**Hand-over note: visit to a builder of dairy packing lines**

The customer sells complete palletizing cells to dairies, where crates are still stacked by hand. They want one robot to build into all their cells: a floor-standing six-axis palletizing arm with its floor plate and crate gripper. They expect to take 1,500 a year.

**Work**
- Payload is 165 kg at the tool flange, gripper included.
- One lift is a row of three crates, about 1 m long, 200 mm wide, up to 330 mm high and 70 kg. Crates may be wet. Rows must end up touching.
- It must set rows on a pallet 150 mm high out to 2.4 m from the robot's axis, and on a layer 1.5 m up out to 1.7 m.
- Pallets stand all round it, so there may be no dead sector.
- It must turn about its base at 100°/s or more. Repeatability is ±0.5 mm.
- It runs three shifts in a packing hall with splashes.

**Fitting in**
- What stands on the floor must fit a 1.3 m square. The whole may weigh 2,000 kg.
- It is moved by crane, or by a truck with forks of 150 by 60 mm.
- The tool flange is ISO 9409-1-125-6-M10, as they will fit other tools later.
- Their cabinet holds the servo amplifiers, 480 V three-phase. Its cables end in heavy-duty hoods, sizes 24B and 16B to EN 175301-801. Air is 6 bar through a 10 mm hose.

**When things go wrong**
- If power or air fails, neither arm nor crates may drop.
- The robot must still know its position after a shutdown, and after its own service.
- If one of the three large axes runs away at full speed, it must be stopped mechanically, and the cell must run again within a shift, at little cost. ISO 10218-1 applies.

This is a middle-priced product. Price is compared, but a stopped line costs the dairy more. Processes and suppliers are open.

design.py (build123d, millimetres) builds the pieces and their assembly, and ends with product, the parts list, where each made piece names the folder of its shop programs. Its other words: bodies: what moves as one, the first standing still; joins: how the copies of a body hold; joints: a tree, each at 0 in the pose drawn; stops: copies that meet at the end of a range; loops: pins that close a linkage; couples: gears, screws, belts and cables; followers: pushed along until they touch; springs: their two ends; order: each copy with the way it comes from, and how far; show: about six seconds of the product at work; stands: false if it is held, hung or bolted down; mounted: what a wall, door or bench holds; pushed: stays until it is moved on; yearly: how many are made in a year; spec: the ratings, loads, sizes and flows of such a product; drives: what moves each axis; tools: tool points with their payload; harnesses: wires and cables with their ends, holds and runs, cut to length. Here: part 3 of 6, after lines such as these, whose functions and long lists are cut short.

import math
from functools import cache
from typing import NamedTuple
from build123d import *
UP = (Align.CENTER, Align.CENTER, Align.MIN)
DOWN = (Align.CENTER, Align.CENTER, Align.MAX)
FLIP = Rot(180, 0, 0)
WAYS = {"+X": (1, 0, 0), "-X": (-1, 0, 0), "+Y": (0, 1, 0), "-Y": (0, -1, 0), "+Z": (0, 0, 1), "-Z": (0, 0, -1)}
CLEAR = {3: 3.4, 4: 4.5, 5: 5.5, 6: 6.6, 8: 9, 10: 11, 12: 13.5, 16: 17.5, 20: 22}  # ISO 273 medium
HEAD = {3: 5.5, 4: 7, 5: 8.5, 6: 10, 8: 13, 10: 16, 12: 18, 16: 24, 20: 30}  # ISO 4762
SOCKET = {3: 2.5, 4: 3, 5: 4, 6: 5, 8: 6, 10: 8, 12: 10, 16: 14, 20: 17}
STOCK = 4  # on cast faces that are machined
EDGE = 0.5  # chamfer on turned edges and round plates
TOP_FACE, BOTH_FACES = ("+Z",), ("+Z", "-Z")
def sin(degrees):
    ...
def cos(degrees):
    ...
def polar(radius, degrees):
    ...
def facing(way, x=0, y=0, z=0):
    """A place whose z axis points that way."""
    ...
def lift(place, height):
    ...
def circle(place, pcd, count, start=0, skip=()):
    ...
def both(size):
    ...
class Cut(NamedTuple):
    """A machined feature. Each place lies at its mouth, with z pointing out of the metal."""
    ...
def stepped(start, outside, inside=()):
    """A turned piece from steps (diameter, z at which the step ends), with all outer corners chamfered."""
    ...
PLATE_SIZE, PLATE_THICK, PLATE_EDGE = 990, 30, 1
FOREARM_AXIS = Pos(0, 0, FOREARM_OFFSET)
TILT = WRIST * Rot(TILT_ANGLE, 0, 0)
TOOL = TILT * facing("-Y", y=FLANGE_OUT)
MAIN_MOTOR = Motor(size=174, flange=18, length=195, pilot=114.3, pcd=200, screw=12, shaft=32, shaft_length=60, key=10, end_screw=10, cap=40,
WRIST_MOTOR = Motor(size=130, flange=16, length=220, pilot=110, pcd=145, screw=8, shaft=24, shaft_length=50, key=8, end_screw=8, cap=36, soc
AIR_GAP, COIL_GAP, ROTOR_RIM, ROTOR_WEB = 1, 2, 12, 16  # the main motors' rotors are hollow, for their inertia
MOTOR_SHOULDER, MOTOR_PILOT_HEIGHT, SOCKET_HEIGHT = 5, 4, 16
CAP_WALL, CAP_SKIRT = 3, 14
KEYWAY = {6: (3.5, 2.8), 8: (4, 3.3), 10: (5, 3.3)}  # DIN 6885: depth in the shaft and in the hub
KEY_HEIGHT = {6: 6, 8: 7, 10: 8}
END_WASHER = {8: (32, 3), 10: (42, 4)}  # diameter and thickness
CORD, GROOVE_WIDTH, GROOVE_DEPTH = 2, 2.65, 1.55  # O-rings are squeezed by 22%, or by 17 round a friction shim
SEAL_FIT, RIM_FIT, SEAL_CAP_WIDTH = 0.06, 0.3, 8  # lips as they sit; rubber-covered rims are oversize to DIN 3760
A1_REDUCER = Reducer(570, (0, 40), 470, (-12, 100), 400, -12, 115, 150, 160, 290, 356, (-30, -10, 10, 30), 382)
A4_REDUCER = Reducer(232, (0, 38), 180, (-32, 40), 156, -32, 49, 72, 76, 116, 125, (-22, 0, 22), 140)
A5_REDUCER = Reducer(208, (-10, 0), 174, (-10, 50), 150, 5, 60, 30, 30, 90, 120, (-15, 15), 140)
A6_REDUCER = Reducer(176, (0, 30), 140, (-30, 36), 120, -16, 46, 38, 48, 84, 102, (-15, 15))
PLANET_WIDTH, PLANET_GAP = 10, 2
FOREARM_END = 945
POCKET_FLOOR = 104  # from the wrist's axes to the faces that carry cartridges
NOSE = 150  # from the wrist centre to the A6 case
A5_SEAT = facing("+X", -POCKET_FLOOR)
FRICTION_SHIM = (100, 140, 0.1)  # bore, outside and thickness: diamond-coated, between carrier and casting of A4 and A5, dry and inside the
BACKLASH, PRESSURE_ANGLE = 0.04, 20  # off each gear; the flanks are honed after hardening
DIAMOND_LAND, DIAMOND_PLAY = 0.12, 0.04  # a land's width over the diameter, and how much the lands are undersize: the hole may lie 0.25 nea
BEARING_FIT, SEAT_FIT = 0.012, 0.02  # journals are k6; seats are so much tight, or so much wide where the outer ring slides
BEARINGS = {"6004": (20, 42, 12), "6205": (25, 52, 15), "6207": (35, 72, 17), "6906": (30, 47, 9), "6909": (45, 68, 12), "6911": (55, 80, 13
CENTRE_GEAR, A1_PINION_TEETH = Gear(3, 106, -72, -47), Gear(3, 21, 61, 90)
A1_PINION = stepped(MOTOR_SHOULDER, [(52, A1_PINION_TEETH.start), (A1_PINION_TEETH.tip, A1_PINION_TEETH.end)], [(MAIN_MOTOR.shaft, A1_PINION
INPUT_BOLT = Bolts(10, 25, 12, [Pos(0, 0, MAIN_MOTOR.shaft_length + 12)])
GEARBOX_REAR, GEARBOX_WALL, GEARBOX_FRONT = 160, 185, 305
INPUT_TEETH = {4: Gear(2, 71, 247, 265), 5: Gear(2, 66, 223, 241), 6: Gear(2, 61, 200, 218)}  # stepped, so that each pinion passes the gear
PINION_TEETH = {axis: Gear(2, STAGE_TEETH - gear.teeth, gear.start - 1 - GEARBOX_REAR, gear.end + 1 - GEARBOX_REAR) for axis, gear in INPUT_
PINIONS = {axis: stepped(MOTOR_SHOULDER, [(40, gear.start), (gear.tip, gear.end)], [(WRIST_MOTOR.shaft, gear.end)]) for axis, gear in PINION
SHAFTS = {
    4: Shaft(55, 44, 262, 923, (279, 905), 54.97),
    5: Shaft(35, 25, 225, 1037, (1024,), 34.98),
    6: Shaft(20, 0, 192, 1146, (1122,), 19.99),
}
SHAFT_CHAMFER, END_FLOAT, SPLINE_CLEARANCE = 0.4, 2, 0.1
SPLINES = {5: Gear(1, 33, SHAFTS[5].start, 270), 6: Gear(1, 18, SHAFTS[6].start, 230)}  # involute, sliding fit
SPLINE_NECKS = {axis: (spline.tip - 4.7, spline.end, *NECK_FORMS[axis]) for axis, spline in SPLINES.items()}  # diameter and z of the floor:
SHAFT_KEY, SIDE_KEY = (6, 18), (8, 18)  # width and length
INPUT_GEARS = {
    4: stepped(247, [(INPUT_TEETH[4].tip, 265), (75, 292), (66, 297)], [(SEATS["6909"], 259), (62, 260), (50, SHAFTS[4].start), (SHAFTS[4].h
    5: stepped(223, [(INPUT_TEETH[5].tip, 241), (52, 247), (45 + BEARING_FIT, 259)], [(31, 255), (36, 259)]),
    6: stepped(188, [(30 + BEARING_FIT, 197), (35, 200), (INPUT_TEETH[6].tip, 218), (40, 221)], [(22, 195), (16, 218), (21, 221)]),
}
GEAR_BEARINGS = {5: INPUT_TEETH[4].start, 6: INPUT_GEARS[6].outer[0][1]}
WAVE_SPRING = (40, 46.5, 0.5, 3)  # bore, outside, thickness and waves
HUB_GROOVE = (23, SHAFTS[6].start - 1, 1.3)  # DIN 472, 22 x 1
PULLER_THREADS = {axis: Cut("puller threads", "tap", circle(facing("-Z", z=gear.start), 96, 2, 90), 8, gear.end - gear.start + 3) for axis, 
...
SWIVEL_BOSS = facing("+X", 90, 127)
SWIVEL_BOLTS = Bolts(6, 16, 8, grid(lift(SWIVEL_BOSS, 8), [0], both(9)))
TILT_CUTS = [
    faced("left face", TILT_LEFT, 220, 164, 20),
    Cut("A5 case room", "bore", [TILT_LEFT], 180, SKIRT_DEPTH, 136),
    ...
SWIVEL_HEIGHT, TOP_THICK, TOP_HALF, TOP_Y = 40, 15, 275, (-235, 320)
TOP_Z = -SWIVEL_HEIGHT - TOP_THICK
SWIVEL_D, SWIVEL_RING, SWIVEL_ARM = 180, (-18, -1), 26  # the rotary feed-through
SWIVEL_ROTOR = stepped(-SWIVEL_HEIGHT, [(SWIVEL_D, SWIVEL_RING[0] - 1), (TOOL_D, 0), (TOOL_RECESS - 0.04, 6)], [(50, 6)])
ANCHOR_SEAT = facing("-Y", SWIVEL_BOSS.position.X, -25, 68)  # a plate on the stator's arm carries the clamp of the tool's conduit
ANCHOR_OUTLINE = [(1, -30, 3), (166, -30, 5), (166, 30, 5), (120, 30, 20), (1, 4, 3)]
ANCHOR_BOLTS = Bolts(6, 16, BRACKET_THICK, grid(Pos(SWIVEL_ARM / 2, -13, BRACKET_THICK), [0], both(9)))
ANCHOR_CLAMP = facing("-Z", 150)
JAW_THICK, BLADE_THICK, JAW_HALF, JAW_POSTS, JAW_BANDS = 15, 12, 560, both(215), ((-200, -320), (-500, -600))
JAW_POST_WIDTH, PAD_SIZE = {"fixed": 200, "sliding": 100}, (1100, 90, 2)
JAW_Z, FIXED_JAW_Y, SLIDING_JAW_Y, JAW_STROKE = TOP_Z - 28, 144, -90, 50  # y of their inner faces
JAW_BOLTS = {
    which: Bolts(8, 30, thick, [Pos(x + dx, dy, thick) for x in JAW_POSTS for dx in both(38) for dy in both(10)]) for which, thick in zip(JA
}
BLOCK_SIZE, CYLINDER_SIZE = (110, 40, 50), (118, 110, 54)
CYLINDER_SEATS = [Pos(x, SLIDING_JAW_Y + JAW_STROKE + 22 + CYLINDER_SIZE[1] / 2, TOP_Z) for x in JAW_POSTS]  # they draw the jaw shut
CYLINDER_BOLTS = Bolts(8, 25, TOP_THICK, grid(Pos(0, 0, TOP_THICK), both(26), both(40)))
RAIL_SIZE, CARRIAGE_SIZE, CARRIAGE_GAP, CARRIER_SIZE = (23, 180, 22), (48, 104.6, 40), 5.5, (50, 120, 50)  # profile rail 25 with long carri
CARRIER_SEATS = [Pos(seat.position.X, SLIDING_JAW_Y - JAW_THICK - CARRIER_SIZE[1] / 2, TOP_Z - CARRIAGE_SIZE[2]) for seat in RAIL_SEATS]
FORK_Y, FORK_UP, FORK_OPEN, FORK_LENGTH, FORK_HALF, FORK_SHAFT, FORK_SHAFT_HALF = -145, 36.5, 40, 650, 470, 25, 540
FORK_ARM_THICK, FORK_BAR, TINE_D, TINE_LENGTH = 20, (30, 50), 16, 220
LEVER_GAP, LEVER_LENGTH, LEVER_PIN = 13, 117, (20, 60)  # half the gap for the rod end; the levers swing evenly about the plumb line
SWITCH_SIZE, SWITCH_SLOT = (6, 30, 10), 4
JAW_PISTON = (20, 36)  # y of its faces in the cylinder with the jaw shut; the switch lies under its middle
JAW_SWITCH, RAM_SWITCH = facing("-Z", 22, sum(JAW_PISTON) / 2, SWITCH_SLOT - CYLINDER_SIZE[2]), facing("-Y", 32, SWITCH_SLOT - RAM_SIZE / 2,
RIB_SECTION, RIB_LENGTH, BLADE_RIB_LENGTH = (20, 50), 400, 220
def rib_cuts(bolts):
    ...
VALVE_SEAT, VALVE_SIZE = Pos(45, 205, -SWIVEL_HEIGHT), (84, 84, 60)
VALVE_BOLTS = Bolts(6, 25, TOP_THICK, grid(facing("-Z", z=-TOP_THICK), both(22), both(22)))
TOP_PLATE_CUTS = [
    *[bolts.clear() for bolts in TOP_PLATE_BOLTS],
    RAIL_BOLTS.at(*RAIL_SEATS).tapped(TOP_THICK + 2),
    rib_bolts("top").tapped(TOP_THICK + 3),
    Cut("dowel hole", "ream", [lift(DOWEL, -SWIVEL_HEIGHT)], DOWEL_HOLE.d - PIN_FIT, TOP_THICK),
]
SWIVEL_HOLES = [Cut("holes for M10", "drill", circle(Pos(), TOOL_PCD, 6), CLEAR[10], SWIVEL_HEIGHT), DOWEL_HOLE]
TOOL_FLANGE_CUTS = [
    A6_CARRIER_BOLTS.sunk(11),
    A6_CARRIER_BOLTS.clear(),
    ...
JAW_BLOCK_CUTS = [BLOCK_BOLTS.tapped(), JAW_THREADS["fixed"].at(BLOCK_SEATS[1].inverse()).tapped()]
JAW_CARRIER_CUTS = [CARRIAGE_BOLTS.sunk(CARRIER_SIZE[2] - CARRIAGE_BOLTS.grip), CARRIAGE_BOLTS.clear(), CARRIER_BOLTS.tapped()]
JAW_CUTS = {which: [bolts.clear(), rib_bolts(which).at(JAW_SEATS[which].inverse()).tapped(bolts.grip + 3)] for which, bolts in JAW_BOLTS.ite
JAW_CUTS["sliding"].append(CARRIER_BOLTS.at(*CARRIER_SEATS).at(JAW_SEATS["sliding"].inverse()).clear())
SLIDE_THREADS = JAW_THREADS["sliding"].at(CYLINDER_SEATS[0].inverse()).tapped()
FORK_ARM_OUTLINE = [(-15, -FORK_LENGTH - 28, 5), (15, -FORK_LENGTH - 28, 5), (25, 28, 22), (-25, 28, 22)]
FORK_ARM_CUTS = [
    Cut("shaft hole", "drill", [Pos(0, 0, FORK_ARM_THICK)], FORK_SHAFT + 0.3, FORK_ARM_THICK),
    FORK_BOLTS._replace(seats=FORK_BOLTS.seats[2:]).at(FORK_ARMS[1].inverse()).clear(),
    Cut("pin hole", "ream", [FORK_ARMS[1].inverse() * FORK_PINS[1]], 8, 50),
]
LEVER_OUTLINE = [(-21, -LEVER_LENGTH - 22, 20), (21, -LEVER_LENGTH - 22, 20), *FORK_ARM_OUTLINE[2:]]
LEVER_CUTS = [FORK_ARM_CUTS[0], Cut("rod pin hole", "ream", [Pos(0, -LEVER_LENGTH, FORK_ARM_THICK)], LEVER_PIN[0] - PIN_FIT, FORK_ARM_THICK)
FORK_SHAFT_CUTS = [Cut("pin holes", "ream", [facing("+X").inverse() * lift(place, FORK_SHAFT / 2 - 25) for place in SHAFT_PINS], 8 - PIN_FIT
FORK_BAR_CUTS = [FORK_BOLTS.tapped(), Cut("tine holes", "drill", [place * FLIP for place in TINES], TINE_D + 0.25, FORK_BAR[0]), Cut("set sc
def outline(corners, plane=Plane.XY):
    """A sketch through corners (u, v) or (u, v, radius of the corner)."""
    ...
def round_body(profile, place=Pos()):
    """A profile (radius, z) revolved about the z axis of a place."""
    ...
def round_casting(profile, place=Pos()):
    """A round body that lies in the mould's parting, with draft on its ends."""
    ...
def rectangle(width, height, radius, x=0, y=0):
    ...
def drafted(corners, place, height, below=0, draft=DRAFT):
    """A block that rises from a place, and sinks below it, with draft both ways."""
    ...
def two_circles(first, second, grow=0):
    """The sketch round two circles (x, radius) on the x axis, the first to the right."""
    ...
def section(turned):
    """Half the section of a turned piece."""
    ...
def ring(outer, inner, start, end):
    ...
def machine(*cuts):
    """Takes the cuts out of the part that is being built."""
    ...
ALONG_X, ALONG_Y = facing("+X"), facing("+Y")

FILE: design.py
def elbow_casting():
    parting = facing("+X", ELBOW_PARTING)
    with BuildPart() as elbow:
        extrude(outline(GEARBOX_SECTION, Plane(FOREARM_AXIS * facing("-Y", y=GEARBOX_FRONT + 10))), 145)
        extrude(outline([(-168, -141, 8), (GEARBOX_HALF + 1, -135, 14), (GEARBOX_HALF + 1, 135, 14), (-168, 141, 8)], Plane(FOREARM_AXIS * facing("-Y", y=GEARBOX_WALL + 12))), 50)
        plan = [(-170, GEARBOX_REAR - 8), (142, GEARBOX_REAR - 2), (142, GEARBOX_FRONT + 2), (-170, GEARBOX_FRONT + 8)]
        extrude(outline(plan), 400, mode=Mode.INTERSECT)
        add(round_body(ELBOW_BELL, ALONG_X))
        add(drafted(rectangle(MOTOR_BLOCK + 2, MOTOR_BLOCK + 2, 14), facing("+X", -125), 95 + STOCK))
        add(drafted(BRIDGE, parting, 16, 24))
        add([drafted(STOP_WEB, parting, 0, 37), drafted(STOP_BACKING, parting, 22)])
        with BuildPart():
            add(drafted(rectangle(36, 180, 12, 12, 160), facing("+X", -150), 80))
            extrude(outline(BRIDGE_RIB, Plane.XZ), 50, both=True, mode=Mode.INTERSECT)
        for side, place in zip(both(1), A3_STOPS):
            add(drafted(rectangle(STOP_SIZE + 12, STOP_SIZE + 8, 12, side * 3), lift(place, -40), 40 + STOCK))
    return elbow.part


def elbow_cores():
    with BuildPart() as gear_room:
        extrude(outline(GEARBOX_ROOM, Plane(FOREARM_AXIS * facing("-Y", y=GEARBOX_FRONT - FRONT_WALL))), GEARBOX_FRONT - FRONT_WALL - GEARBOX_WALL)
        fillet(gear_room.edges().filter_by(Axis.Y, reverse=True), 4)
        add(round_body([(0, -30), (94, -30), (94, 70), (0, 73)], GEARBOX_MOUTH))
        add(round_body([(0, -1), (34, -1), (31, 12), (0, 12)], FOREARM_AXIS * facing("+Y", y=GEARBOX_WALL)), mode=Mode.SUBTRACT)
        add(drafted(rectangle(36, 90, 8), ELBOW_CLAMP * FLIP, 23), mode=Mode.SUBTRACT)
    return [round_body(ELBOW_ROOM, ALONG_X), gear_room.part]


def make_elbow_housing():
    with BuildPart() as elbow:
        add(elbow_casting())
        add(elbow_cores(), mode=Mode.SUBTRACT)
        machine(*ELBOW_CUTS)
    return elbow.part


def forearm_casting():
    with BuildPart() as forearm:
        add(round_casting(FOREARM_SKIN, ALONG_Y))
        add(drafted(rectangle(100, 168, 14), lift(MAST_SEAT, -70), 70 + STOCK))
        add(round_body([(0, -26), (19, -26), (16, STOCK), (0, STOCK)], FOREARM_BOSS))
    return forearm.part


def forearm_cores():
    return [round_body(FOREARM_ROOM, ALONG_Y)]


def make_forearm():
    with BuildPart() as forearm:
        add(forearm_casting())
        add(forearm_cores(), mode=Mode.SUBTRACT)
        machine(*FOREARM_CUTS)
    return forearm.part


def gear_case(axis, inside, outside, grow=0):
    """One arm of the wrist's fork, or the room in it, with draft above and below the axes."""
    side = Plane(COVER_SEATS[axis]).z_dir.X
    with BuildPart() as case:
        extrude(ALONG_X * two_circles(*GEAR_CASES[axis], grow), 250, both=True)
        lens = [(inside, 0), (inside + 3, 130), (outside - 3, 130), (outside, 0), (outside - 3, -130), (inside + 3, -130)]
        extrude(outline([(side * x, z) for x, z in lens], Plane.XZ), 400, both=True, mode=Mode.INTERSECT)
    return case.part


def wrist_casting():
    with BuildPart() as wrist:
        add(round_casting(WRIST_BELL, ALONG_Y))
        extrude(outline(WRIST_WEDGE, Plane.YZ), FORK_GAP + 6, both=True)
        for axis in GEAR_CASES:
            add(gear_case(axis, FORK_GAP, WRIST_SIDE + 5.5, CASE_RIM))
        add(round_body([(0, 79), (52, 80.5, 3), (55, 100), (0, 100)], ALONG_X))
        add(round_casting([(0, -102), (107, -102), (107, RING_FACE, 4), (0, RING_FACE)], ALONG_X))
    return wrist.part


def wrist_cores():
    with BuildPart() as core:
        extrude(outline(rectangle(140, 96, 20), Plane.XZ.offset(-MITRE_ROOM[1])), MITRE_ROOM[1] - MITRE_ROOM[0])
        fillet(core.edges().filter_by(Axis.Y, reverse=True), 6)
        add(round_body(WRIST_ROOM, ALONG_Y))
        for axis in GEAR_CASES:
            add(gear_case(axis, POCKET_FLOOR + 2, WRIST_SIDE + 50, -2))
        add([place * ring(58, 0, start, 120) for place, start in zip(CARTRIDGE_SEATS, (10, 10, 70))])
        add(A5_SEAT * ring(164, 0, -20, RING_THICK + 5.5))
    return [core.part]


def make_wrist_housing():
    with BuildPart() as wrist:
        add(wrist_casting())
        add(wrist_cores(), mode=Mode.SUBTRACT)
        machine(*WRIST_CUTS)
    return wrist.part


def tilt_casting():
    with BuildPart() as tilt:
        add(round_casting(TILT_BARREL, ALONG_X))
        add(round_casting(TILT_NOSE, ALONG_Y))
        add(round_casting([(0, -14), (20, -14), (19, 4, 2), (0, 4)], SWIVEL_BOSS))
    return tilt.part


def tilt_cores():
    with BuildPart() as core:
        add(round_body(TILT_CHAMBER, ALONG_X))
        add(ALONG_Y * ring(104, 0, 0, NOSE), mode=Mode.SUBTRACT)
        add([round_body(CHAMBER_BOSS, A5_SEAT * seat) for seat in A5_REDUCER.seats(A5_REDUCER.out)], mode=Mode.SUBTRACT)
        add(round_body([(0, -133), (84, -130), (84, -55), (70, -55), (70, -48), (35, -48), (35, 14), (30, 20), (30, 120), (0, 122)], ALONG_X))
        add(round_body([(0, 0), (29, 0), (29, 108), (45, 108), (45, 122), (65, 122), (65, 190), (0, 193)], ALONG_Y))
    return [core.part]


def make_tilt_body():
    with BuildPart() as tilt:
        add(tilt_casting())
        add(tilt_cores(), mode=Mode.SUBTRACT)
        machine(*TILT_CUTS)
    return tilt.part


def drum_casting():
    with BuildPart() as drum:
        add(round_casting([(0, DRUM_REAR - 5), (DRUM_RADIUS, DRUM_REAR - 5, 26), (DRUM_RADIUS, DRUM_FRONT - 14, 20), (139, DRUM_FRONT + 6), (0, DRUM_FRONT + 6)]))
        add([round_casting([(0, -36), (72, -36), (46, -10, 16), (44, 5, 3), (0, 5)], place * Rot(0, 0, 90)) for place in DRUM_BOSSES])
        with BuildPart():
            start, corner = DRUM_FLANGE
            add(drafted(rectangle(2 * DRUM_RADIUS + 4, DRUM_FRONT + 5.5 - start, 3, y=(DRUM_FRONT + 5.5 + start) / 2), facing("-Y"), DRUM_RADIUS + 4, DRUM_RADIUS + 4, 1.1))
            extrude(outline(rectangle(2 * DRUM_RADIUS + 6, 2 * DRUM_RADIUS + 4, corner)), 400, mode=Mode.INTERSECT)
            extrude(outline([(-165, start - 30), (165, start - 30), (140, DRUM_FRONT + 8), (-140, DRUM_FRONT + 8)], Plane.YZ), 200, both=True, mode=Mode.INTERSECT)
    return drum.part


def drum_cores():
    bore = DRUM_RADIUS - DRUM_WALL
    return [round_body([(0, DRUM_REAR - 72), (40, DRUM_REAR - 70), (40, DRUM_REAR + 16, 3), (bore, DRUM_REAR + 18, 14), (bore, 262, 10), (113, 288, 5), (113, 400), (0, 404)])]


def make_drum():
    with BuildPart() as drum:
        add(drum_casting())
        add(drum_cores(), mode=Mode.SUBTRACT)
        machine(*DRUM_CUTS)
    return drum.part


# ---------------------------------------------------------------- gears, shafts and turned pieces


def teeth(gear, backlash=BACKLASH, clearance=0):
    """The sketch of an involute spur gear or spline, with a tooth on +x."""
    base, root, tip = gear.radius * cos(PRESSURE_ANGLE), gear.radius - 1.25 * gear.module, gear.tip / 2 + clearance

    def involute(radius):
        roll = math.acos(min(1, base / radius))
        return math.degrees(math.tan(roll) - roll)

    def at(k, radius, side):
        half = math.degrees((math.pi * gear.module / 2 - backlash) / (2 * gear.radius)) + involute(gear.radius) - involute(radius)
        return (*polar(radius, 360 * k / gear.teeth + side * half), gear.start)

    foot, edges = max(base, root), []
    for k in range(gear.teeth):
        for side in both(1):
            edges.append(Edge.make_three_point_arc(*(at(k, radius, side) for radius in (foot, (foot + tip) / 2, tip))))
            if foot > root:
                edges.append(Edge.make_line(at(k, root, side), at(k, foot, side)))
        edges += [Edge.make_line(at(k, tip, -1), at(k, tip, 1)), Edge.make_line(at(k, root, 1), at(k + 1, root, -1))]
    return Face(Wire(edges))


def cut_teeth(gear, clearance=0):
    gaps = Face(Wire.make_circle(gear.tip / 2 + 1, Plane.XY.offset(gear.start)), [teeth(gear, BACKLASH, clearance).outer_wire()])
    extrude(gaps, gear.end - gear.start, dir=(0, 0, 1), mode=Mode.SUBTRACT)


def cut_keyway(bore, width, start, end):
    reach = bore / 2 + KEYWAY[width][1]
    extrude(outline([(0, -width / 2), (reach, -width / 2), (reach, width / 2), (0, width / 2)], Plane.XY.offset(start)), end - start, mode=Mode.SUBTRACT)


def keyways(d, key, middles):
    return Cut("keyways", "keyway", [Plane((d / 2, 0, z), (0, 0, 1), (1, 0, 0)).location for z in middles], key[0], KEYWAY[key[0]][0], length=key[1])


def mitre_gap():
    """The section of one tooth gap of a mitre gear, on the back cone over +x; all its lines run to the apex."""
    virtual = MITRE.radius / cos(45)
    base = math.asin(sin(45) * cos(PRESSURE_ANGLE))

    def flank(height, side):
        cone = math.pi / 4 + math.atan(height / virtual)
        unwound = [math.acos(math.cos(g) / math.cos(base)) / math.sin(base) - math.acos(math.tan(base) / math.tan(g)) for g in (cone, math.pi / 4)]
        turn = math.pi / 2 / MITRE.teeth + MITRE_BACKLASH / 2 / MITRE.radius + unwound[0] - unwound[1]
        way = Vector(math.sin(cone) * math.cos(turn), side * math.sin(cone) * math.sin(turn), math.cos(cone))
        return way * (MITRE_CONE / way.dot(Vector(sin(45), 0, cos(45))))

    left, right = ([flank(height * MITRE.module, side) for height in (-0.55, 0.3, 1.4)] for side in both(1))
    down = Vector(-cos(45), 0, sin(45)) * MITRE.module
    low = [points[0] + down * 0.32 for points in (left, right)]
    edges = [Edge.make_three_point_arc(*left[::-1]), Edge.make_line(left[0], low[0]), Edge.make_three_point_arc(low[0], (low[0] + low[1]) / 2 + down * 0.42, low[1])]
    return Face(Wire([*edges, Edge.make_line(low[1], right[0]), Edge.make_three_point_arc(*right), Edge.make_line(right[2], left[2])]))


def cut_mitre_teeth():
    gap = Solid.make_loft([mitre_gap().outer_wire().scale(size, about=(0, 0, 0)) for size in (0.5, 1.15)], ruled=True)
    add([Rot(0, 0, 360 * (k + 0.5) / MITRE.teeth) * gap for k in range(MITRE.teeth)], mode=Mode.SUBTRACT)


def turned_piece(turned, *cuts):
    with BuildPart() as piece:
        revolve(section(turned))
        machine(*cuts)
    return piece.part


def spur_gear(blank, gear, bore=0, key=0, *cuts):
    with BuildPart() as wheel:
        revolve(section(blank))
        cut_teeth(gear)
        if key:
            cut_keyway(bore, key, blank.outer[0][1], blank.outer[-1][1])
        machine(*cuts)
    return wheel.part


def make_a1_pinion():
    return spur_gear(A1_PINION, A1_PINION_TEETH, MAIN_MOTOR.shaft, MAIN_MOTOR.key)


def make_pinion(axis):
    return spur_gear(PINIONS[axis], PINION_TEETH[axis], WRIST_MOTOR.shaft, WRIST_MOTOR.key)


def spline_bore(axis):
    return teeth(SPLINES[axis], 0, SPLINE_CLEARANCE)


def make_input_gear(axis):
    if axis not in SPLINES:
        return spur_gear(INPUT_GEARS[axis], INPUT_TEETH[axis], SHAFTS[axis].d, SHAFT_KEY[0], PULLER_THREADS[axis], SCREW_WAYS)
    with BuildPart() as wheel:
        add(spur_gear(INPUT_GEARS[axis], INPUT_TEETH[axis]))
        extrude(spline_bore(axis), SPLINES[axis].end - SPLINES[axis].start, both=True, mode=Mode.SUBTRACT)
        if axis == 6:
            d, z, width = HUB_GROOVE
            add(ring(d, 0, z, z + width), mode=Mode.SUBTRACT)
        machine(PULLER_THREADS[axis])
    return wheel.part


def make_side_gear():
    return spur_gear(SIDE_GEAR, SIDE_TEETH, JOURNAL, SIDE_KEY[0])


def make_idler(axis):
    return spur_gear(IDLERS[axis], IDLER_TEETH[axis])


def make_drive_shaft(axis):
    shaft = SHAFTS[axis]
    with BuildPart() as tube:
        add(ring(shaft.journal, shaft.bore, shaft.start, shaft.end))
        chamfer(tube.edges().filter_by(GeomType.CIRCLE).group_by(SortBy.RADIUS)[-1], SHAFT_CHAMFER)
        if axis in SPLINES:
            d, z, length, corner = SPLINE_NECKS[axis]
            revolve(outline(rectangle(4 * corner, length + 2 * corner, corner, d / 2 + 2 * corner, z + length / 2), Plane.XZ), mode=Mode.SUBTRACT)
            cut_teeth(SPLINES[axis], SPLINE_CLEARANCE)
        machine(keyways(shaft.d, SHAFT_KEY, shaft.keys))
    return tube.part


def groove(d, z, width):
    add(ring(d + 4, d, z, z + width), mode=Mode.SUBTRACT)


def make_bevel_shaft():
    with BuildPart() as shaft:
        revolve(section(BEVEL_SHAFT))
        groove(*THREAD_RELIEF)
        machine(keyways(JOURNAL, SIDE_KEY, [SIDE_KEY_Z]), TAB_SLOT)
        cut_mitre_teeth()
    return shaft.part


def make_a5_bevel():
    with BuildPart() as gear:
        revolve(section(A5_BEVEL))
        cut_keyway(SHAFTS[5].d, SHAFT_KEY[0], *A5_SOCKET)
        cut_mitre_teeth()
    return gear.part


def make_a6_bevel():
    with BuildPart() as gear:
        revolve(section(A6_BEVEL))
        cut_keyway(SHAFTS[6].d, SHAFT_KEY[0], MITRE_FRONT, A6_BEVEL.outer[-1][1])
        cut_mitre_teeth()
    return gear.part


def grooved_piece(turned, recess, *cuts):
    with BuildPart() as piece:
        revolve(section(turned))
        groove(*recess)
        machine(*cuts)
    return piece.part


def make_cartridge():
    return grooved_piece(CARTRIDGE, CARTRIDGE_GROOVE, CARTRIDGE_BOLTS.clear())


def make_bearing_spacer():
    return turned_piece(BEARING_SPACER)


def make_idler_pin():
    return grooved_piece(IDLER_PIN, CLIP_GROOVE, IDLER_BOLTS.tapped())


def make_seal_cup():
    return grooved_piece(SEAL_CUP, CUP_GROOVE, CUP_HOLES)


def make_grease_plug():
    return turned_piece(GREASE_PLUG, PLUG_THREAD)


def make_tool_flange():
    return turned_piece(TOOL_FLANGE, *TOOL_FLANGE_CUTS)


def make_cable_pipe():
    return grooved_piece(CABLE_PIPE, PIPE_GROOVE)


def make_pipe_liner():
    return turned_piece(PIPE_LINER)


def make_drum_cover():
    return turned_piece(DRUM_COVER, *DRUM_COVER_CUTS)


def make_drum_cap():
    return turned_piece(DRUM_CAP)


def make_guide_tube():
    return grooved_piece(GUIDE_TUBE, GUIDE_GROOVE)


def make_spring_plate():
    return turned_piece(SPRING_PLATE)


def make_trunnion_pin():
    return turned_piece(TRUNNION_PIN, PIN_BOLTS.clear())


def make_eye_pin():
    return grooved_piece(EYE_PIN, PIN_GROOVE)


def round_bar(d, start, end, *cuts):
    with BuildPart() as bar:
        with Locations((0, 0, start)):
            Cylinder(d / 2, end - start, align=UP)
        chamfer(bar.edges().filter_by(GeomType.CIRCLE), SHAFT_CHAMFER)
        machine(*cuts)
    return bar.part


def make_balancer_rod():
    return round_bar(ROD_GROUND, ROD_END, -EYE_NECK, *ROD_CUTS)


def make_rod_eye():
    with BuildPart() as eye:
        extrude(outline(EYE_OUTLINE), EYE_WIDTH / 2, both=True)
        machine(*EYE_CUTS)
    return eye.part


def make_spring(which):
    d, wire, _, step = SPRINGS[which]
    with BuildPart() as spring:
        Cylinder(d / 2, SPRING_FITTED - 2 * step, align=UP)
        Hole(d / 2 - wire)
    return spring.part

def cap_profile(motor):
    """The encoder cap's outside and inside, from the rim to the axis."""
    rim, crown, boss, shoulder = motor.size / 2 - 2, motor.size / 2 - 21, motor.size / 4, motor.cap - motor.cap_boss
    outside = [(rim, 0), (rim - 0.6, CAP_SKIRT + CAP_WALL, 4), (crown, CAP_SKIRT + CAP_WALL, 1.5), (crown - 3, shoulder, 6)]
    inside = [(rim - CAP_WALL, 0), (rim - CAP_WALL - 0.5, CAP_SKIRT, 1.5), (crown - CAP_WALL + 0.4, CAP_SKIRT, 4), (crown - CAP_WALL - 2.6, shoulder - CAP_WALL, 3)]
    if motor.cap_boss:
        outside += [(boss + 2, shoulder, 1.5), (boss, motor.cap, 4)]
        inside += [(boss - 0.3, shoulder - CAP_WALL, 4), (boss - 2.3, motor.cap - CAP_WALL, 1.5)]
    return [*outside, (0, motor.cap)], [*inside, (0, motor.cap - CAP_WALL)]


def cap_hump(motor, inset=0):
    """The hood over the encoder's plug, on the side of the sockets."""
    return drafted(rectangle(36 - 2 * inset, 36 - 2 * inset, 7 - inset, y=motor.size / 2 - 28), Pos(0, 0, CAP_SKIRT - 1), motor.cap - CAP_SKIRT - 6 - inset, draft=3)


def cap_body(motor):
    """The outside of an encoder cap, with the ribs round its crown."""
    crown, top = motor.size / 2 - 21, motor.cap - motor.cap_boss - 6
    with BuildPart() as body:
        with PolarLocations(0, 11, 120, 330):
            add(drafted(rectangle(20, 3, 0.8, crown + 3), Pos(0, 0, CAP_SKIRT), motor.cap - CAP_SKIRT))
        revolve(outline([(0, 0), (crown + 10, 0), (crown + 10, CAP_SKIRT + CAP_WALL), (crown - 4, top), (0, top)], Plane.XZ), mode=Mode.INTERSECT)
        revolve(outline([(0, 0), *cap_profile(motor)[0]], Plane.XZ))
        add(cap_hump(motor))
    return body.part


def make_encoder_cap(motor):
    with BuildPart() as cap:
        add(cap_body(motor))
        add([round_body([(0, 0), *cap_profile(motor)[1]]), cap_hump(motor, CAP_WALL)], mode=Mode.SUBTRACT)
        machine(motor.cap_bolts.clear())
    return cap.part


# ---------------------------------------------------------------- plates, bars and the mast


def plate(sketch, thick, *cuts, chamfered=(), edge=EDGE):
    """Plates that are too long for the tumbler are chamfered round the faces that a hand meets."""
    with BuildPart() as piece:
        extrude(sketch, thick, dir=(0, 0, 1))
        for way in chamfered:
            chamfer(piece.faces().sort_by(Axis((0, 0, 0), WAYS[way]))[-1].edges(), edge)
        machine(*cuts)
    return piece.part


def block(size, align, *cuts):
    with BuildPart() as piece:
        Box(*size, align=align)
        machine(*cuts)
    return piece.part


def floor_plate_outline():
    return outline(rectangle(PLATE_SIZE, PLATE_SIZE, 20))


def make_floor_plate():
    return plate(floor_plate_outline(), PLATE_THICK, *FLOOR_PLATE_CUTS, chamfered=TOP_FACE, edge=PLATE_EDGE)


def panel_outline():
    with BuildSketch() as panel:
        RectangleRounded(*PANEL_SIZE, 6)
        for inlet in INLETS.values():
            with Locations(lift(inlet.place, -PANEL_THICK)):
                RectangleRounded(inlet.window, 35, 3, mode=Mode.SUBTRACT)
    return panel.face()


def make_connector_panel():
    return plate(panel_outline(), PANEL_THICK, *PANEL_CUTS, chamfered=TOP_FACE)


def make_panel_gasket():
    rim = Face(outline(rectangle(*PANEL_SIZE, 6)).outer_wire(), [outline(rectangle(*PANEL_WINDOW, 10)).outer_wire()])
    return plate(rim, PANEL_GASKET, PANEL_BOLTS.clear())


def make_battery_board():
    return plate(outline(rectangle(*BOARD_SIZE, 2)), BOARD_THICK, Cut("holes", "drill", BOARD_BOLTS.seats, BOARD_HOLE, BOARD_THICK))


def make_arm_cover():
    return plate(outline(rectangle(*ARM_COVER_SIZE, 16)), ARM_COVER_THICK, ARM_COVER_BOLTS.clear())


def cover_outline(axis):
    return two_circles(*GEAR_CASES[axis], CASE_RIM)


def make_wrist_cover(axis):
    return plate(cover_outline(axis), COVER_THICK, *cover_cuts(axis), *[COVER_RECESS] * (axis == 5), chamfered=TOP_FACE)


def gasket_holes(axis):
    return Cut("holes", "drill", cover_bolts(axis).seats + cover_dowels(axis), CLEAR[6], COVER_THICK)


def make_gasket(axis):
    rim = Face(cover_outline(axis).outer_wire(), [two_circles(*GEAR_CASES[axis]).outer_wire()])
    return plate(rim, GASKET_THICK, gasket_holes(axis))


def make_cap_gasket(motor):
    """It lies on the step inside the encoder cap's skirt."""
    rim = Face(Wire.make_circle(motor.size / 2 - 9), [Wire.make_circle(motor.size / 2 - 20)])
    return plate(rim, GASKET_THICK, motor.cap_bolts.at(Pos(0, 0, -CAP_SKIRT)).clear())


def make_friction_shim(reducer, screw):
    """It is laid over the pin of the joint."""
    bore, d, thick = FRICTION_SHIM
    holes = Cut("holes", "drill", reducer.seats(thick), CLEAR[screw], thick)
    pin_hole = Cut("pin hole", "drill", [Pos(*polar(reducer.pcd / 2, 120), thick)], 7, thick)
    return plate(Face(Wire.make_circle(d / 2), [Wire.make_circle(bore / 2)]), thick, holes, pin_hole)


def make_shim():
    return plate(Face(Wire.make_circle(CARTRIDGE_FLANGE / 2), [Wire.make_circle(CARTRIDGE_D / 2 + 0.3)]), SHIM_THICK, CARTRIDGE_BOLTS.at(Pos(0, 0, -POCKET_FLOOR)).clear())


def angle_bracket(bracket, *cuts):
    inner = bracket.foot - BRACKET_THICK
    corners = [(0, 0), (bracket.foot, 0, BRACKET_BEND + BRACKET_THICK), (bracket.foot, bracket.reach), (inner, bracket.reach), (inner, BRACKET_THICK, BRACKET_BEND), (0, BRACKET_THICK)]
    with BuildPart() as angle:
        extrude(outline(corners, Plane.YZ), bracket.width / 2, both=True)
        machine(bracket.bolts.clear(), *cuts)
    return angle.part


def make_hose_bracket():
    return angle_bracket(HOSE_BRACKET, clamp_bolts(CONDUIT_BORE).at(HOSE_BRACKET.clamp).clear(BRACKET_THICK))


def make_trunk_bracket():
    return angle_bracket(TRUNK_BRACKET, clamp_bolts(TRUNK_BORE).at(TRUNK_BRACKET.clamp).tapped())


def make_cable_guard():
    return angle_bracket(CABLE_GUARD)


def make_cable_hanger():
    return angle_bracket(CABLE_HANGER)


def make_fork_beam():
    return block((2 * BEAM_HALF, BEAM_HEIGHT, BEAM_THICK), UP, BEAM_BOLTS.clear())


def make_fork_stub():
    return block((BEAM_THICK, BEAM_HEIGHT, BEAM_HALF - BOX_SIDE - BEAM_THICK), UP)


def make_stub_flange():
    return block((POCKET_LENGTH, BEAM_HEIGHT, BEAM_THICK), UP, STUB_BOLTS.clear())


def make_fork_pocket():
    with BuildPart() as pocket:
        with BuildSketch(Plane.XZ):
            RectangleRounded(*POCKET_SIZE, POCKET_CORNER)
            offset(amount=-POCKET_WALL, mode=Mode.SUBTRACT)
        extrude(amount=POCKET_LENGTH / 2, both=True)
    return pocket.part


def make_stop_block():
    return block((STOP_SIZE, STOP_SIZE, STOP_HEIGHT), UP, *STOP_CUTS)


def make_crush_sleeve(sleeve=CRUSH_SLEEVE):
    return turned_piece(sleeve, Cut("hollow", "sink", [Pos(0, 0, SLEEVE_LENGTH)], SLEEVE_BORE, SLEEVE_LENGTH - SLEEVE_FLOOR), SLEEVE_BOLT.clear())


def make_stop_pawl():
    return plate(outline(PAWL_OUTLINE), PAWL_THICK, PAWL_BORE)


def make_stop_pin(pin):
    return round_bar(pin[0], 0, pin[1], pin_bolt(pin).tapped())


def make_mast_tube():
    with BuildPart() as mast:
        with BuildLine():
            FilletPolyline((0, MAST_Y, MAST_ROOT), (0, MAST_Y, MAST_TOP), (0, MAST_TIP, MAST_TOP), radius=MAST_BEND)
        with BuildSketch(Plane((0, MAST_Y, MAST_ROOT))):
            Circle(MAST_D / 2)
            Circle(MAST_D / 2 - MAST_WALL, mode=Mode.SUBTRACT)
        sweep()
    return mast.part


def make_mast_foot():
    return plate(outline(rectangle(*MAST_FOOT[:2], 10)), MAST_FOOT[2], MAST_BOLTS.clear())


def make_mast_gusset():
    return plate(outline(GUSSET), MAST_FOOT[2])


def make_mast_brace():
    return plate(outline(BRACE), MAST_FOOT[2], clamp_bolts(LEAD_BORE).at(BRACE_CLAMP).tapped(), chamfered=BOTH_FACES)


def top_plate_outline():
    with BuildSketch() as top:
        with Locations((0, sum(TOP_Y) / 2)):
            RectangleRounded(2 * TOP_HALF, TOP_Y[1] - TOP_Y[0], 10)
        with Locations((0, TOP_Y[0])):
            RectangleRounded(2 * (LEVER_GAP + FORK_ARM_THICK + 5), 2 * (FORK_Y + 50 - TOP_Y[0]), 5, mode=Mode.SUBTRACT)
    return top.face()


def make_top_plate():
    return plate(Pos(0, 0, TOP_Z) * top_plate_outline(), TOP_THICK, *TOP_PLATE_CUTS, chamfered=BOTH_FACES)


def jaw_outline(which):
    with BuildSketch() as frame:
        for top, low in JAW_BANDS:
            with Locations((0, (top + low) / 2 - JAW_Z)):
                Rectangle(2 * JAW_HALF, top - low)
        with Locations(*[(x, 26) for x in JAW_POSTS]):
            Rectangle(JAW_POST_WIDTH[which], JAW_Z - JAW_BANDS[1][1], align=(Align.CENTER, Align.MAX))
        if which == "sliding":
            with Locations(*[(seat.position.X + side * 20, seat.position.Z - JAW_Z) for seat, side in zip(CARRIER_SEATS, both(1))]):
                Rectangle(90, CARRIER_SEATS[0].position.Z - JAW_BANDS[1][1], align=(Align.CENTER, Align.MAX))
        fillet(frame.vertices(), 8)
    return frame.face()


def make_jaw(which):
    return plate(jaw_outline(which), JAW_BOLTS[which].grip, *JAW_CUTS[which], chamfered=BOTH_FACES)


def make_jaw_block():
    return block(BLOCK_SIZE, DOWN, *JAW_BLOCK_CUTS)


def make_jaw_carrier():
    return block(CARRIER_SIZE, DOWN, *JAW_CARRIER_CUTS)


def make_gripper_rib(length, bolts):
    return block((RIB_SECTION[0], length, RIB_SECTION[1]), UP, *rib_cuts(bolts))


def make_jaw_pad():
    return plate(outline(rectangle(*PAD_SIZE[:2], 5)), PAD_SIZE[2])


def make_hose_anchor():
    return plate(outline(ANCHOR_OUTLINE), BRACKET_THICK, ANCHOR_BOLTS.clear(), clamp_bolts(LEAD_BORE).at(ANCHOR_CLAMP).tapped())


def make_fork_lever():
    return plate(outline(LEVER_OUTLINE), FORK_ARM_THICK, *LEVER_CUTS)


def make_fork_shaft():
    return round_bar(FORK_SHAFT, *both(FORK_SHAFT_HALF), *FORK_SHAFT_CUTS)


def make_fork_arm():
    return plate(outline(FORK_ARM_OUTLINE), FORK_ARM_THICK, *FORK_ARM_CUTS, chamfered=BOTH_FACES)


def make_fork_bar():
    with BuildPart() as bar:
        with Locations((0, 0, -FORK_LENGTH)):
            Box(2 * FORK_HALF, *FORK_BAR)
        machine(*FORK_BAR_CUTS)
    return bar.part


def make_tine():
    return round_bar(TINE_D, 0, TINE_LENGTH)


# ---------------------------------------------------------------- bought: motors


def ball_track(radius, z, ball):
    return Solid.make_torus(radius, ball / 2, Plane.XY.offset(z))


def make_balls(radius, ball):
    """The balls of a bearing in their cage, about z = 0."""
    with BuildPart() as balls:
        add(ring(2 * radius + ball / 4, 2 * radius - ball / 4, -ball / 4, ball / 4))
        with PolarLocations(radius, 8):
            Sphere(ball / 2 - 0.04)
    return balls.part


def motor_balls(motor):
    """Radius of the track, and size of the balls."""
    return motor.shaft / 2 + 8, 10


def o_ring_groove(pilot, side):
    return ring(round(pilot) + 2 * CORD + GROOVE_WIDTH, round(pilot) + 2 * CORD - GROOVE_WIDTH, *sorted((0, side * GROOVE_DEPTH)))


def make_o_ring(bore):
    with BuildPart() as seal:
        Torus((bore + CORD) / 2, CORD / 2)
    return seal.part


def make_motor_housing(motor):
    flats = motor.pcd - HEAD[motor.screw] - 5
    with BuildPart() as housing:
        with BuildSketch():
            Rectangle(motor.size, motor.size)
            Circle(motor.pcd / 2 + motor.screw + 3, mode=Mode.INTERSECT)
        extrude(amount=-motor.flange)
        for size, start, end in ((motor.size - 3, 0, motor.length - 50), (motor.size, motor.length - 50, motor.length)):
            with BuildSketch(Plane.XY.offset(-end)):
                Rectangle(size, size)
                Rectangle(flats, flats, rotation=45, mode=Mode.INTERSECT)
            extrude(amount=end - start)
        add([ring(motor.pilot - 0.04, 0, 0, MOTOR_PILOT_HEIGHT), round_body([(0, 0), (motor.size / 2 - 6, 0), (motor.size / 2 - 7, CAP_SKIRT, 2), (0, CAP_SKIRT)], motor.cap_seat)])
        for place, d in zip(motor.sockets, (motor.socket, 20)):
            add(place * ring(d, 0, -SOCKET_HEIGHT - 8, 0))
        add(ring(motor.stator.d, 0, 22 - motor.length, motor.stator.span(motor.stator.end_turns + COIL_GAP)[1]), mode=Mode.SUBTRACT)
        add([ring(motor.shaft + 22, 0, -motor.length - 1, -6), ring(motor.shaft + 10.2, 0, -7, 5)], mode=Mode.SUBTRACT)
        add([motor.cap_seat * ring(motor.size - 50, 0, 0, CAP_SKIRT), o_ring_groove(motor.pilot, -1)], mode=Mode.SUBTRACT)
        radius, ball = motor_balls(motor)
        add([ball_track(radius, z, ball) for z in motor.ball_rows], mode=Mode.SUBTRACT)
        machine(motor.bolts.clear(), motor.cap_bolts.at(motor.cap_seat).tapped())
    return housing.part


def make_motor_stator(motor):
    core = motor.stator
    with BuildPart() as stator:
        add(ring(core.d, core.bore, *core.span()))
        add(ring(core.d - 6 * COIL_GAP, core.bore + 2 * COIL_GAP, *core.span(core.end_turns)))
    return stator.part


def make_motor_rotor(motor):
    d, hub, (rear, front) = motor.stator.bore - 2 * AIR_GAP, motor.shaft + 10, motor.stator.span()
    with BuildPart() as rotor:
        steps = [(10, -motor.length + 2), (hub, rear), (d, front), (hub, MOTOR_SHOULDER), (motor.shaft, motor.shaft_length)]
        revolve(section(stepped(-motor.length - 16, steps)))
        if motor == MAIN_MOTOR:
            depth = (motor.stator.stack - ROTOR_WEB) / 2
            add([ring(d - 2 * ROTOR_RIM, hub, z, z + depth) for z in (rear, front - depth)], mode=Mode.SUBTRACT)
        radius, ball = motor_balls(motor)
        add([ball_track(radius, z, ball) for z in motor.ball_rows], mode=Mode.SUBTRACT)
        add(key_seat(motor.shaft, motor.key, motor.shaft_length / 2 + 2) * make_key(motor.key, motor.shaft_length - 14))
        machine(motor.end_thread)
    return rotor.part


def make_motor_brake(motor):
    """Magnet body, armature, friction disc and end plate."""
    size, z = motor.size - 22, 22 - motor.length
    return turned_piece(stepped(z, [(size, z + 26), (size - 4, z + 33), (size - 20, z + 38), (size - 4, z + 44)], [(motor.shaft + 10.4, z + 44)]))


def make_motor_encoder():
    return turned_piece(stepped(0, [(72, 5), (62, 24)], [(10.4, 18), (2, 24)]))


# ---------------------------------------------------------------- bought: reducers; lobes, pins and planets' teeth are left at their root circles, and discs and cranks move with the carrier

THROW = 1


def reducer_sizes(reducer):
    """z of the discs' room, z of the main bearings, size of their balls, radius of the pin ring, diameter of the cranks."""
    length, wall = reducer.body[1] - reducer.rear, (reducer.pilot - reducer.carrier) / 2
    room, rows = ([reducer.rear + share * length for share in shares] for shares in ((0.24, 0.62), (0.12, 0.8)))
    return room, rows, min(0.14 * length, 0.6 * wall), reducer.carrier / 2 + 0.45 * wall, 0.07 * reducer.carrier + 4


def posts(reducer, start, end, grow=0):
    half = min((reducer.carrier - reducer.pcd) / 2 - 4, 22) + grow
    inner, outer, angle = reducer.pcd / 2 - half, reducer.pcd / 2 + half, 36 + 1.5 * grow
    post = Solid.revolve(outline([(inner, start), (outer, start), (outer, end), (inner, end)], Plane.XZ), 2 * angle, Axis.Z)
    return [Rot(0, 0, middle - angle) * post for middle in (60, 180, 300)]


def make_reducer_case(reducer, *holes):
    room, rows, ball, pins, _ = reducer_sizes(reducer)
    with BuildPart() as case:
        revolve(section(stepped(reducer.body[0], [(reducer.pilot - 0.06, reducer.body[1])], [(reducer.carrier + 1.5, reducer.body[1])])))
        add(ring(reducer.d, reducer.pilot - 4, *reducer.flange))
        add([ring(2 * pins, 0, *room), o_ring_groove(reducer.pilot, 1 if reducer.flange[1] else -1)], mode=Mode.SUBTRACT)
        add([ball_track(reducer.carrier / 2, z, ball + 0.2) for z in rows], mode=Mode.SUBTRACT)
        machine(*holes)
    return case.part


def input_bearing(reducer, play=0):
    return ball_track(reducer.bore / 2, reducer_sizes(reducer)[1][0], 5 + play)


def make_reducer_carrier(reducer, holes):
    room, rows, ball, _, crank = reducer_sizes(reducer)
    with BuildPart() as carrier:
        for start, end in ((reducer.rear, room[0]), (room[1], reducer.out)):
            revolve(section(stepped(start, [(reducer.carrier - 0.06, end)], [(reducer.bore, end)])))
        add(posts(reducer, *room))
        add([ball_track(reducer.carrier / 2, z, ball) for z in rows])
        add([input_bearing(reducer, 0.1), *[place * ring(crank + 0.1, 0, reducer.rear, room[1] + 10) for place in circle(Pos(), reducer.crank_circle, 3)]], mode=Mode.SUBTRACT)
        if reducer.sealed:
            add(Pos(0, 0, reducer.out) * o_ring_groove(reducer.sealed, -1), mode=Mode.SUBTRACT)
        machine(holes, reducer.dowel.sliding())
    return carrier.part


def disc_places(reducer):
    start, end = reducer_sizes(reducer)[0]
    return [Pos(THROW, 0, start + 0.1), Pos(-THROW, 0, (start + end) / 2 + 0.5)]


def make_reducer_disc(reducer):
    (start, end), _, _, pins, crank = reducer_sizes(reducer)
    with BuildPart() as disc:
        add(ring(2 * (pins - THROW - 0.4), reducer.bore + 6, 0, (end - start) / 2 - 0.6))
        add(posts(reducer, -1, end - start, THROW + 0.6), mode=Mode.SUBTRACT)
        with PolarLocations(reducer.crank_circle / 2, 3):
            Hole(0.7 * crank + 0.05)
    return disc.part


def planet_span(reducer):
    return reducer.rear - PLANET_GAP - PLANET_WIDTH, reducer.rear - PLANET_GAP


def make_reducer_crank(reducer):
    (start, end), _, _, _, d = reducer_sizes(reducer)
    with BuildPart() as crank:
        add(ring(reducer.crank_circle - reducer.sun - 1, 0, *planet_span(reducer)))
        add(ring(d, 0, reducer.rear - PLANET_GAP, end + 10))
        add([place * ring(1.4 * d, 0, 0, (end - start) / 2 - 0.6) for place in disc_places(reducer)])
    return crank.part


def make_centre_gear():
    with BuildPart() as gear:
        steps = [(CENTRE_GEAR.tip, CENTRE_GEAR.end), (A1_REDUCER.sun, planet_span(A1_REDUCER)[1]), (A1_REDUCER.bore - 1, 20)]
        revolve(section(stepped(CENTRE_GEAR.start, steps, [(PIPE_D + 8, 20)])))
        add(input_bearing(A1_REDUCER))
        cut_teeth(CENTRE_GEAR)
    return gear.part


def make_main_input(reducer, seat, motor):
    """The input gear of A2 or A3, in the frame of its motor."""
    end = (motor.inverse() * lift(seat, planet_span(reducer)[1])).position.Z
    with BuildPart() as gear:
        bores = [(MAIN_MOTOR.shaft, MAIN_MOTOR.shaft_length), (CLEAR[10], INPUT_BOLT.seats[0].position.Z), (20, end)]
        revolve(section(stepped(MOTOR_SHOULDER, [(reducer.sun - 2, end - 14), (reducer.sun, end)], bores)))
        cut_keyway(MAIN_MOTOR.shaft, MAIN_MOTOR.key, 0, MAIN_MOTOR.shaft_length)
    return gear.part


def make_a4_input():
    socket = SHAFTS[4].end + END_FLOAT - FOREARM_END
    with BuildPart() as gear:
        revolve(section(stepped(socket - 40, [(A4_REDUCER.sun, planet_span(A4_REDUCER)[1]), (A4_REDUCER.bore - 1, 40)], [(SHAFTS[4].d + 0.04, socket), (44, 40)])))
        add(input_bearing(A4_REDUCER))
        cut_keyway(SHAFTS[4].d, SHAFT_KEY[0], socket - 40, socket)
    return gear.part


def make_a5_input():
    with BuildPart() as shaft:
        revolve(section(stepped(60, [(A5_REDUCER.bore - 1, 100), (A5_REDUCER.sun, SIDE_HUB), (JOURNAL, SIDE_END - 2), (NUT_THREAD, SHAFT_END)])))
        add(facing("-X").inverse() * A5_SEAT * input_bearing(A5_REDUCER))
        machine(keyways(JOURNAL, SIDE_KEY, [SIDE_KEY_Z]), TAB_SLOT)
    return shaft.part


def make_a6_input():
    start, end = (NOSE + z for z in planet_span(A6_REDUCER))
    with BuildPart() as gear:
        revolve(section(stepped(SIDE_HUB, [(36, start), (A6_REDUCER.sun, end), (36, SIDE_END)], [(JOURNAL + SEAT_FIT, SIDE_END)])))
        cut_keyway(JOURNAL, SIDE_KEY[0], SIDE_HUB, SIDE_END)
    return gear.part


# ---------------------------------------------------------------- bought: bearings, seals and fasteners


def bearing_balls(size):
    bore, d, _ = BEARINGS[size]
    return (bore + d) / 4, 0.29 * (d - bore)


def make_bearing_ring(size, outer):
    bore, d, width = BEARINGS[size]
    radius, ball = bearing_balls(size)
    wall = 0.32 * (d - bore)
    with BuildPart() as race:
        revolve(section(stepped(0, *([[(d, width)], [(d - wall, width)]] if outer else [[(bore + wall, width)], [(bore, width)]]))))
        add(ball_track(radius, width / 2, ball), mode=Mode.SUBTRACT)
    return race.part


def revolved(profile):
    with BuildPart() as piece:
        revolve(outline(profile, Plane.XZ))
    return piece.part


def make_taper_cup():
    return revolved([(19.2, 0), (23, 0), (23.5, 0.5), (23.5, 11.5), (22.2, 11.5)])


def make_taper_cone():
    bore = JOURNAL / 2
    return revolved([(bore, 0), (15.4, 0), (15.4, 2.3), (14.8, 2.45), (16.6, 11.45), (18.3, 11.05), (18.3, 15), (13, 15), (bore, 14.5)])


def make_taper_rollers():
    with BuildPart() as rollers:
        revolve(outline([(17.4, 4), (18, 4), (19.1, 9), (18.5, 9)], Plane.XZ))
        with Locations(*[Rot(0, 0, 24 * k) * Pos(17.22, 0, 2) * Rot(0, 12.9, 0) for k in range(15)]):
            Cone(2.39, 2.66, 8.9, align=UP)
    return rollers.part


def make_wrapped_bush(width):
    return turned_piece(stepped(0, [(BUSH_D + BUSH_FIT, width)], [(PIN_D + BUSH_FIT, width)]))


def make_flat_ring(bore, d, thick):
    return revolved([(bore / 2, 0), (d / 2, 0), (d / 2, thick), (bore / 2, thick)])


def make_sealing_cap(bore):
    return turned_piece(stepped(-SEAL_CAP_WIDTH, [(bore + RIM_FIT, 0)]), Cut("hollow", "sink", [facing("-Z", z=-SEAL_CAP_WIDTH)], bore - 4, SEAL_CAP_WIDTH - 2))


def make_shaft_seal(shaft, d, width):
    r, rim = (shaft - SEAL_FIT) / 2, (d + RIM_FIT) / 2
    return revolved([(r + 1, 0), (rim, 0), (rim, width), (d / 2 - 2, width), (d / 2 - 2, 2), (r + 3, 2), (r + 3, width - 1), (r + 1, width - 1), (r, width - 2.5), (r + 1, width - 4)])


@cache
def make_screw(size, length):
    with BuildPart() as screw:
        revolve(section(stepped(-length, [(size, 0), (HEAD[size], size)])))
        with BuildSketch(Plane.XY.offset(size)):
            RegularPolygon(SOCKET[size] / 2, 6, major_radius=False)
        extrude(amount=-0.55 * size, mode=Mode.SUBTRACT)
    return screw.part


def make_set_screw(size, length):
    with BuildPart() as screw:
        revolve(section(stepped(-length, [(size, 0)])))
        with BuildSketch():
            RegularPolygon(size / 4, 6, major_radius=False)
        extrude(amount=-size / 2, mode=Mode.SUBTRACT)
    return screw.part


def make_diamond_pin(d, length):
    """The pressed half is round; the free half bears on two lands, which lie along y."""
    half, head, land = length / 2, (d - DIAMOND_PLAY) / 2, DIAMOND_LAND * d / 2
    profile = [(0, 0), (d / 2 - EDGE, 0), (d / 2, EDGE), (d / 2, half), (head, half), (head, length - d / 4), (0.4 * d, length), (0, length)]
    relief = [(land, head), (0.4 * d, 0), (land, -head), (d, -head), (d, head)]
    with BuildPart() as pin:
        revolve(outline(profile, Plane.XZ))
        for side in both(1):
            extrude(outline([(side * x, y) for x, y in relief], Plane.XY.offset(half)), half, mode=Mode.SUBTRACT)
    return pin.part


def make_washer(size):
    d, thick = END_WASHER[size]
    return turned_piece(stepped(0, [(d, thick)], [(size + 0.4, thick)]))


def key_seat(d, width, z):
    return Pos(d / 2 - KEYWAY[width][0], 0, z)


def make_key(width, length):
    with BuildPart() as key:
        with BuildSketch(Plane.YZ):
            SlotOverall(length - 0.1, width - 0.02, rotation=90)
        extrude(amount=KEY_HEIGHT[width])
    return key.part

def make_shaft_nut():
    with BuildPart() as nut:
        revolve(section(stepped(0, [(32, 6)], [(NUT_THREAD, 6)])))
        with PolarLocations(16, 4):
            Box(4, 4, 6, align=UP, mode=Mode.SUBTRACT)
    return nut.part


def make_tab_washer():
    """Its inner tab lies in the shaft's slot, and one outer tab is bent up into the nut."""
    with BuildPart() as washer:
        with BuildSketch():
            Circle(13)
            with PolarLocations(15, 10, 360 / 11, 3600 / 11):
                Rectangle(5.6, TAB_WIDTH)
            Circle(NUT_THREAD / 2 + 0.05, mode=Mode.SUBTRACT)
            with Locations((11.75, 0)):
                Rectangle(6.5, TAB_WIDTH)
        extrude(amount=TAB_THICK)
        with Locations((14.5, 0)):
            Box(TAB_THICK, TAB_WIDTH, 4, align=UP)
    return washer.part


def make_wave_spring():
    """As it sits between the gearbox wall and the bearing."""
    bore, d, thick, waves = WAVE_SPRING
    rise = (GEAR_BEARINGS[6] - GEARBOX_WALL - thick) / 2
    rims = [Edge.make_spline([(*polar(size / 2, angle), rise * (1 + cos(waves * angle))) for angle in range(0, 360, 10)], periodic=True) for size in (bore, d)]
    with BuildPart() as spring:
        add(Solid.extrude(Face.make_surface_from_curves(*rims), (0, 0, thick)))
    return spring.part


def make_circlip(d, bore, thick):
    with BuildPart() as clip:
        add(ring(d, bore, 0, thick))
        with Locations((d / 2, 0)):
            Box(d, d / 10, 4 * thick, mode=Mode.SUBTRACT)
    return clip.part


def hexagon_fitting(flats, height, profile=(), bore=0):
    with BuildPart() as fitting:
        with BuildSketch():
            RegularPolygon(flats / 2, 6, major_radius=False)
        extrude(amount=height)
        if profile:
            revolve(outline(profile, Plane.XZ))
        if bore:
            Cylinder(bore / 2, 200, mode=Mode.SUBTRACT)
    return fitting.part


def make_grease_nipple():
    outside = [(2.4, -5.5), (3, -4.9), (3, 3), (2.45, 4.4), (2.45, 5.8), (3.25, 6.8), (3.25, 7.9), (1.6, 10.5), (0, 10.5)]
    with BuildPart() as nipple:
        add(hexagon_fitting(7, 3, [(0, -5.5), *outside]), rotation=(0, 0, 30))
        add(ring(2.5, 0, -5.5, 3), mode=Mode.SUBTRACT)
    return nipple.part


def make_air_union():
    return hexagon_fitting(26, 6, [(0, -20), (10, -20), (10, 1), (9, 1), (9, 20), (0, 20)], 7)


def make_union_nut():
    return hexagon_fitting(24, 3, bore=AIR_HOLE)


def make_standoff():
    with BuildPart() as standoff:
        add(hexagon_fitting(5.5, STANDOFF, [(0, -5), (1.5, -5), (1.5, 1), (0, 1)]))
        add(ring(3, 0, STANDOFF - 7, STANDOFF), mode=Mode.SUBTRACT)
    return standoff.part


def make_tube_plug():
    return turned_piece(stepped(-12, [(MAST_D - 2 * MAST_WALL + 0.08, 0), (MAST_D, 3)]), Cut("hollow", "sink", [facing("-Z", z=-12)], 20, 12))


def make_buffer():
    stem = SLEEVE_BORE / 2 + 0.04
    return revolved([(0, 0), (13, 0), (13, -BUFFER_THICK), (stem, -BUFFER_THICK, 1), (stem, 0), (SLEEVE_D / 2, 0), (SLEEVE_D / 2, BUFFER_THICK, 2), (0, BUFFER_THICK)])


# ---------------------------------------------------------------- bought: electrics and pneumatics


def make_clamp_half(bore):
    with BuildPart() as half:
        Box(CLAMP_LENGTH, bore + 34, bore / 2 + CLAMP_WALL, align=UP)
        fillet(half.edges().filter_by(Axis.Z), 5)
        add(facing("+X", z=bore / 2 + CLAMP_WALL) * ring(bore, 0, *both(CLAMP_LENGTH)), mode=Mode.SUBTRACT)
        machine(clamp_bolts(bore).clear())
    return half.part


def make_inlet(inlet):
    with BuildPart() as housing:
        extrude(outline(rectangle(inlet.span + 10, 44, 4)), inlet.bolts.grip)
        extrude(outline(rectangle(inlet.span - 10, 43, 5)), 28)
        extrude(outline(rectangle(inlet.span - 17, 36, 3), Plane.XY.offset(14)), 14, mode=Mode.SUBTRACT)
        with Locations((0, 0, 14)), GridLocations(7, 7, *inlet.contacts):
            Box(1.6, 1.6, 9, align=UP)
        machine(inlet.bolts.clear())
    return housing.part


def make_battery_case():
    length, width, height = BATTERY_SIZE
    with BuildPart() as case:
        extrude(outline(rectangle(length + 24, 20, 4)), BATTERY_BOLTS.grip)
        extrude(outline(rectangle(length, width, 4)), height)
        extrude(outline(rectangle(4 * CELL[0] + 1, CELL[1], 1), Plane.XY.offset(height - CELL[0])), CELL[0], mode=Mode.SUBTRACT)
        machine(BATTERY_BOLTS.clear(), Cut("lead recess", "sink", [BATTERY_SEAT.inverse() * BATTERY_LEADS * FLIP], 18, GROMMET_LIP))
    return case.part


def make_grommet(hole, bore, length):
    return turned_piece(stepped(-length, [(hole, 0), (round(hole) + 2 * GROMMET_LIP, GROMMET_LIP)], [(bore, GROMMET_LIP)]))


def make_wall_grommet(name):
    _, hole, bore = GROMMETS[name]
    return make_grommet(hole + RIM_FIT, bore, 10)


def make_battery_lid():
    return plate(outline(rectangle(*BATTERY_SIZE[:2], 4)), 3)


def make_cell():
    return turned_piece(stepped(-CELL[1] / 2, [(CELL[0] - 0.2, CELL[1] / 2 - 1.5), (9, CELL[1] / 2)]))


def rounded_box(size, radius, *cuts):
    with BuildPart() as box:
        Box(*size, align=UP)
        fillet(box.edges().filter_by(Axis.Z), radius)
        chamfer(box.edges().group_by(Axis.Z)[-1], radius / 2)
        machine(*cuts)
    return box.part


def make_tool_outlet():
    return rounded_box(OUTLET_SIZE, 3, OUTLET_BOLTS.sunk(3), OUTLET_BOLTS.clear())


def make_swivel_rotor():
    return turned_piece(SWIVEL_ROTOR, *SWIVEL_HOLES)


def make_swivel_stator():
    """The ring, and the arm that carries the inlets and holds it to the tilt body."""
    x, low = SWIVEL_BOSS.position.X, SWIVEL_RING[0]
    tab, outside = x + SWIVEL_BOLTS.grip, x + SWIVEL_ARM
    with BuildPart() as stator:
        add(ring(SWIVEL_D + 20, TOOL_D + 0.1, *SWIVEL_RING))
        extrude(outline([(x, low), (outside, low, 3), (outside, 72, 3), (tab, 72, 3), (tab, 100, 3), (x, 100)], Plane.XZ), -ANCHOR_SEAT.position.Y, both=True)
        machine(SWIVEL_BOLTS.at(TOOL.inverse() * TILT).clear(), ANCHOR_BOLTS.at(ANCHOR_SEAT).tapped())
    return stator.part


def make_valve_box():
    return rounded_box(VALVE_SIZE, 6, VALVE_BOLTS.tapped())


def cylinder_bores():
    return [facing("+Y", x, 0, JAW_Z - TOP_Z) for x in (-44, 0, 44)]


def switch_slot(place):
    with Locations(place):
        Box(SWITCH_SIZE[0], 400, SWITCH_SLOT, align=UP, mode=Mode.SUBTRACT)


def make_cylinder_switch():
    return rounded_box(SWITCH_SIZE, 1)


def make_cylinder_body():
    half = CYLINDER_SIZE[1] / 2
    with BuildPart() as body:
        Box(*CYLINDER_SIZE, align=DOWN)
        chamfer(body.edges().filter_by(Axis.Y), 3)
        add([place * ring(16.06, 0, -half, half if k != 1 else 0) for k, place in enumerate(cylinder_bores())], mode=Mode.SUBTRACT)
        add(cylinder_bores()[1] * ring(40, 0, JAW_PISTON[0] - JAW_STROKE, JAW_PISTON[1]), mode=Mode.SUBTRACT)
        switch_slot(JAW_SWITCH)
        machine(CYLINDER_BOLTS.tapped())
    return body.part


def make_cylinder_slide():
    face = SLIDING_JAW_Y - CYLINDER_SEATS[0].position.Y
    with BuildPart() as slide:
        with Locations((0, face + 10, JAW_Z - TOP_Z)):
            Box(CYLINDER_SIZE[0] - 2, 20, 48)
        add([place * ring(16, 0, face + 20, (50 if k != 1 else JAW_PISTON[0]) - JAW_STROKE) for k, place in enumerate(cylinder_bores())])
        add(cylinder_bores()[1] * ring(39.9, 0, *[y - JAW_STROKE for y in JAW_PISTON]))
        machine(SLIDE_THREADS)
    return slide.part


def rail_section(play=0):
    half, waist, height = RAIL_SIZE[0] / 2 + play, 8.3 + play, RAIL_SIZE[2] + play
    side = [(half, 0), (half, -6), (waist, -9), (waist, -12), (half, -15), (half, -height)]
    return outline(side + [(-x, z) for x, z in side[::-1]], Plane.XZ)
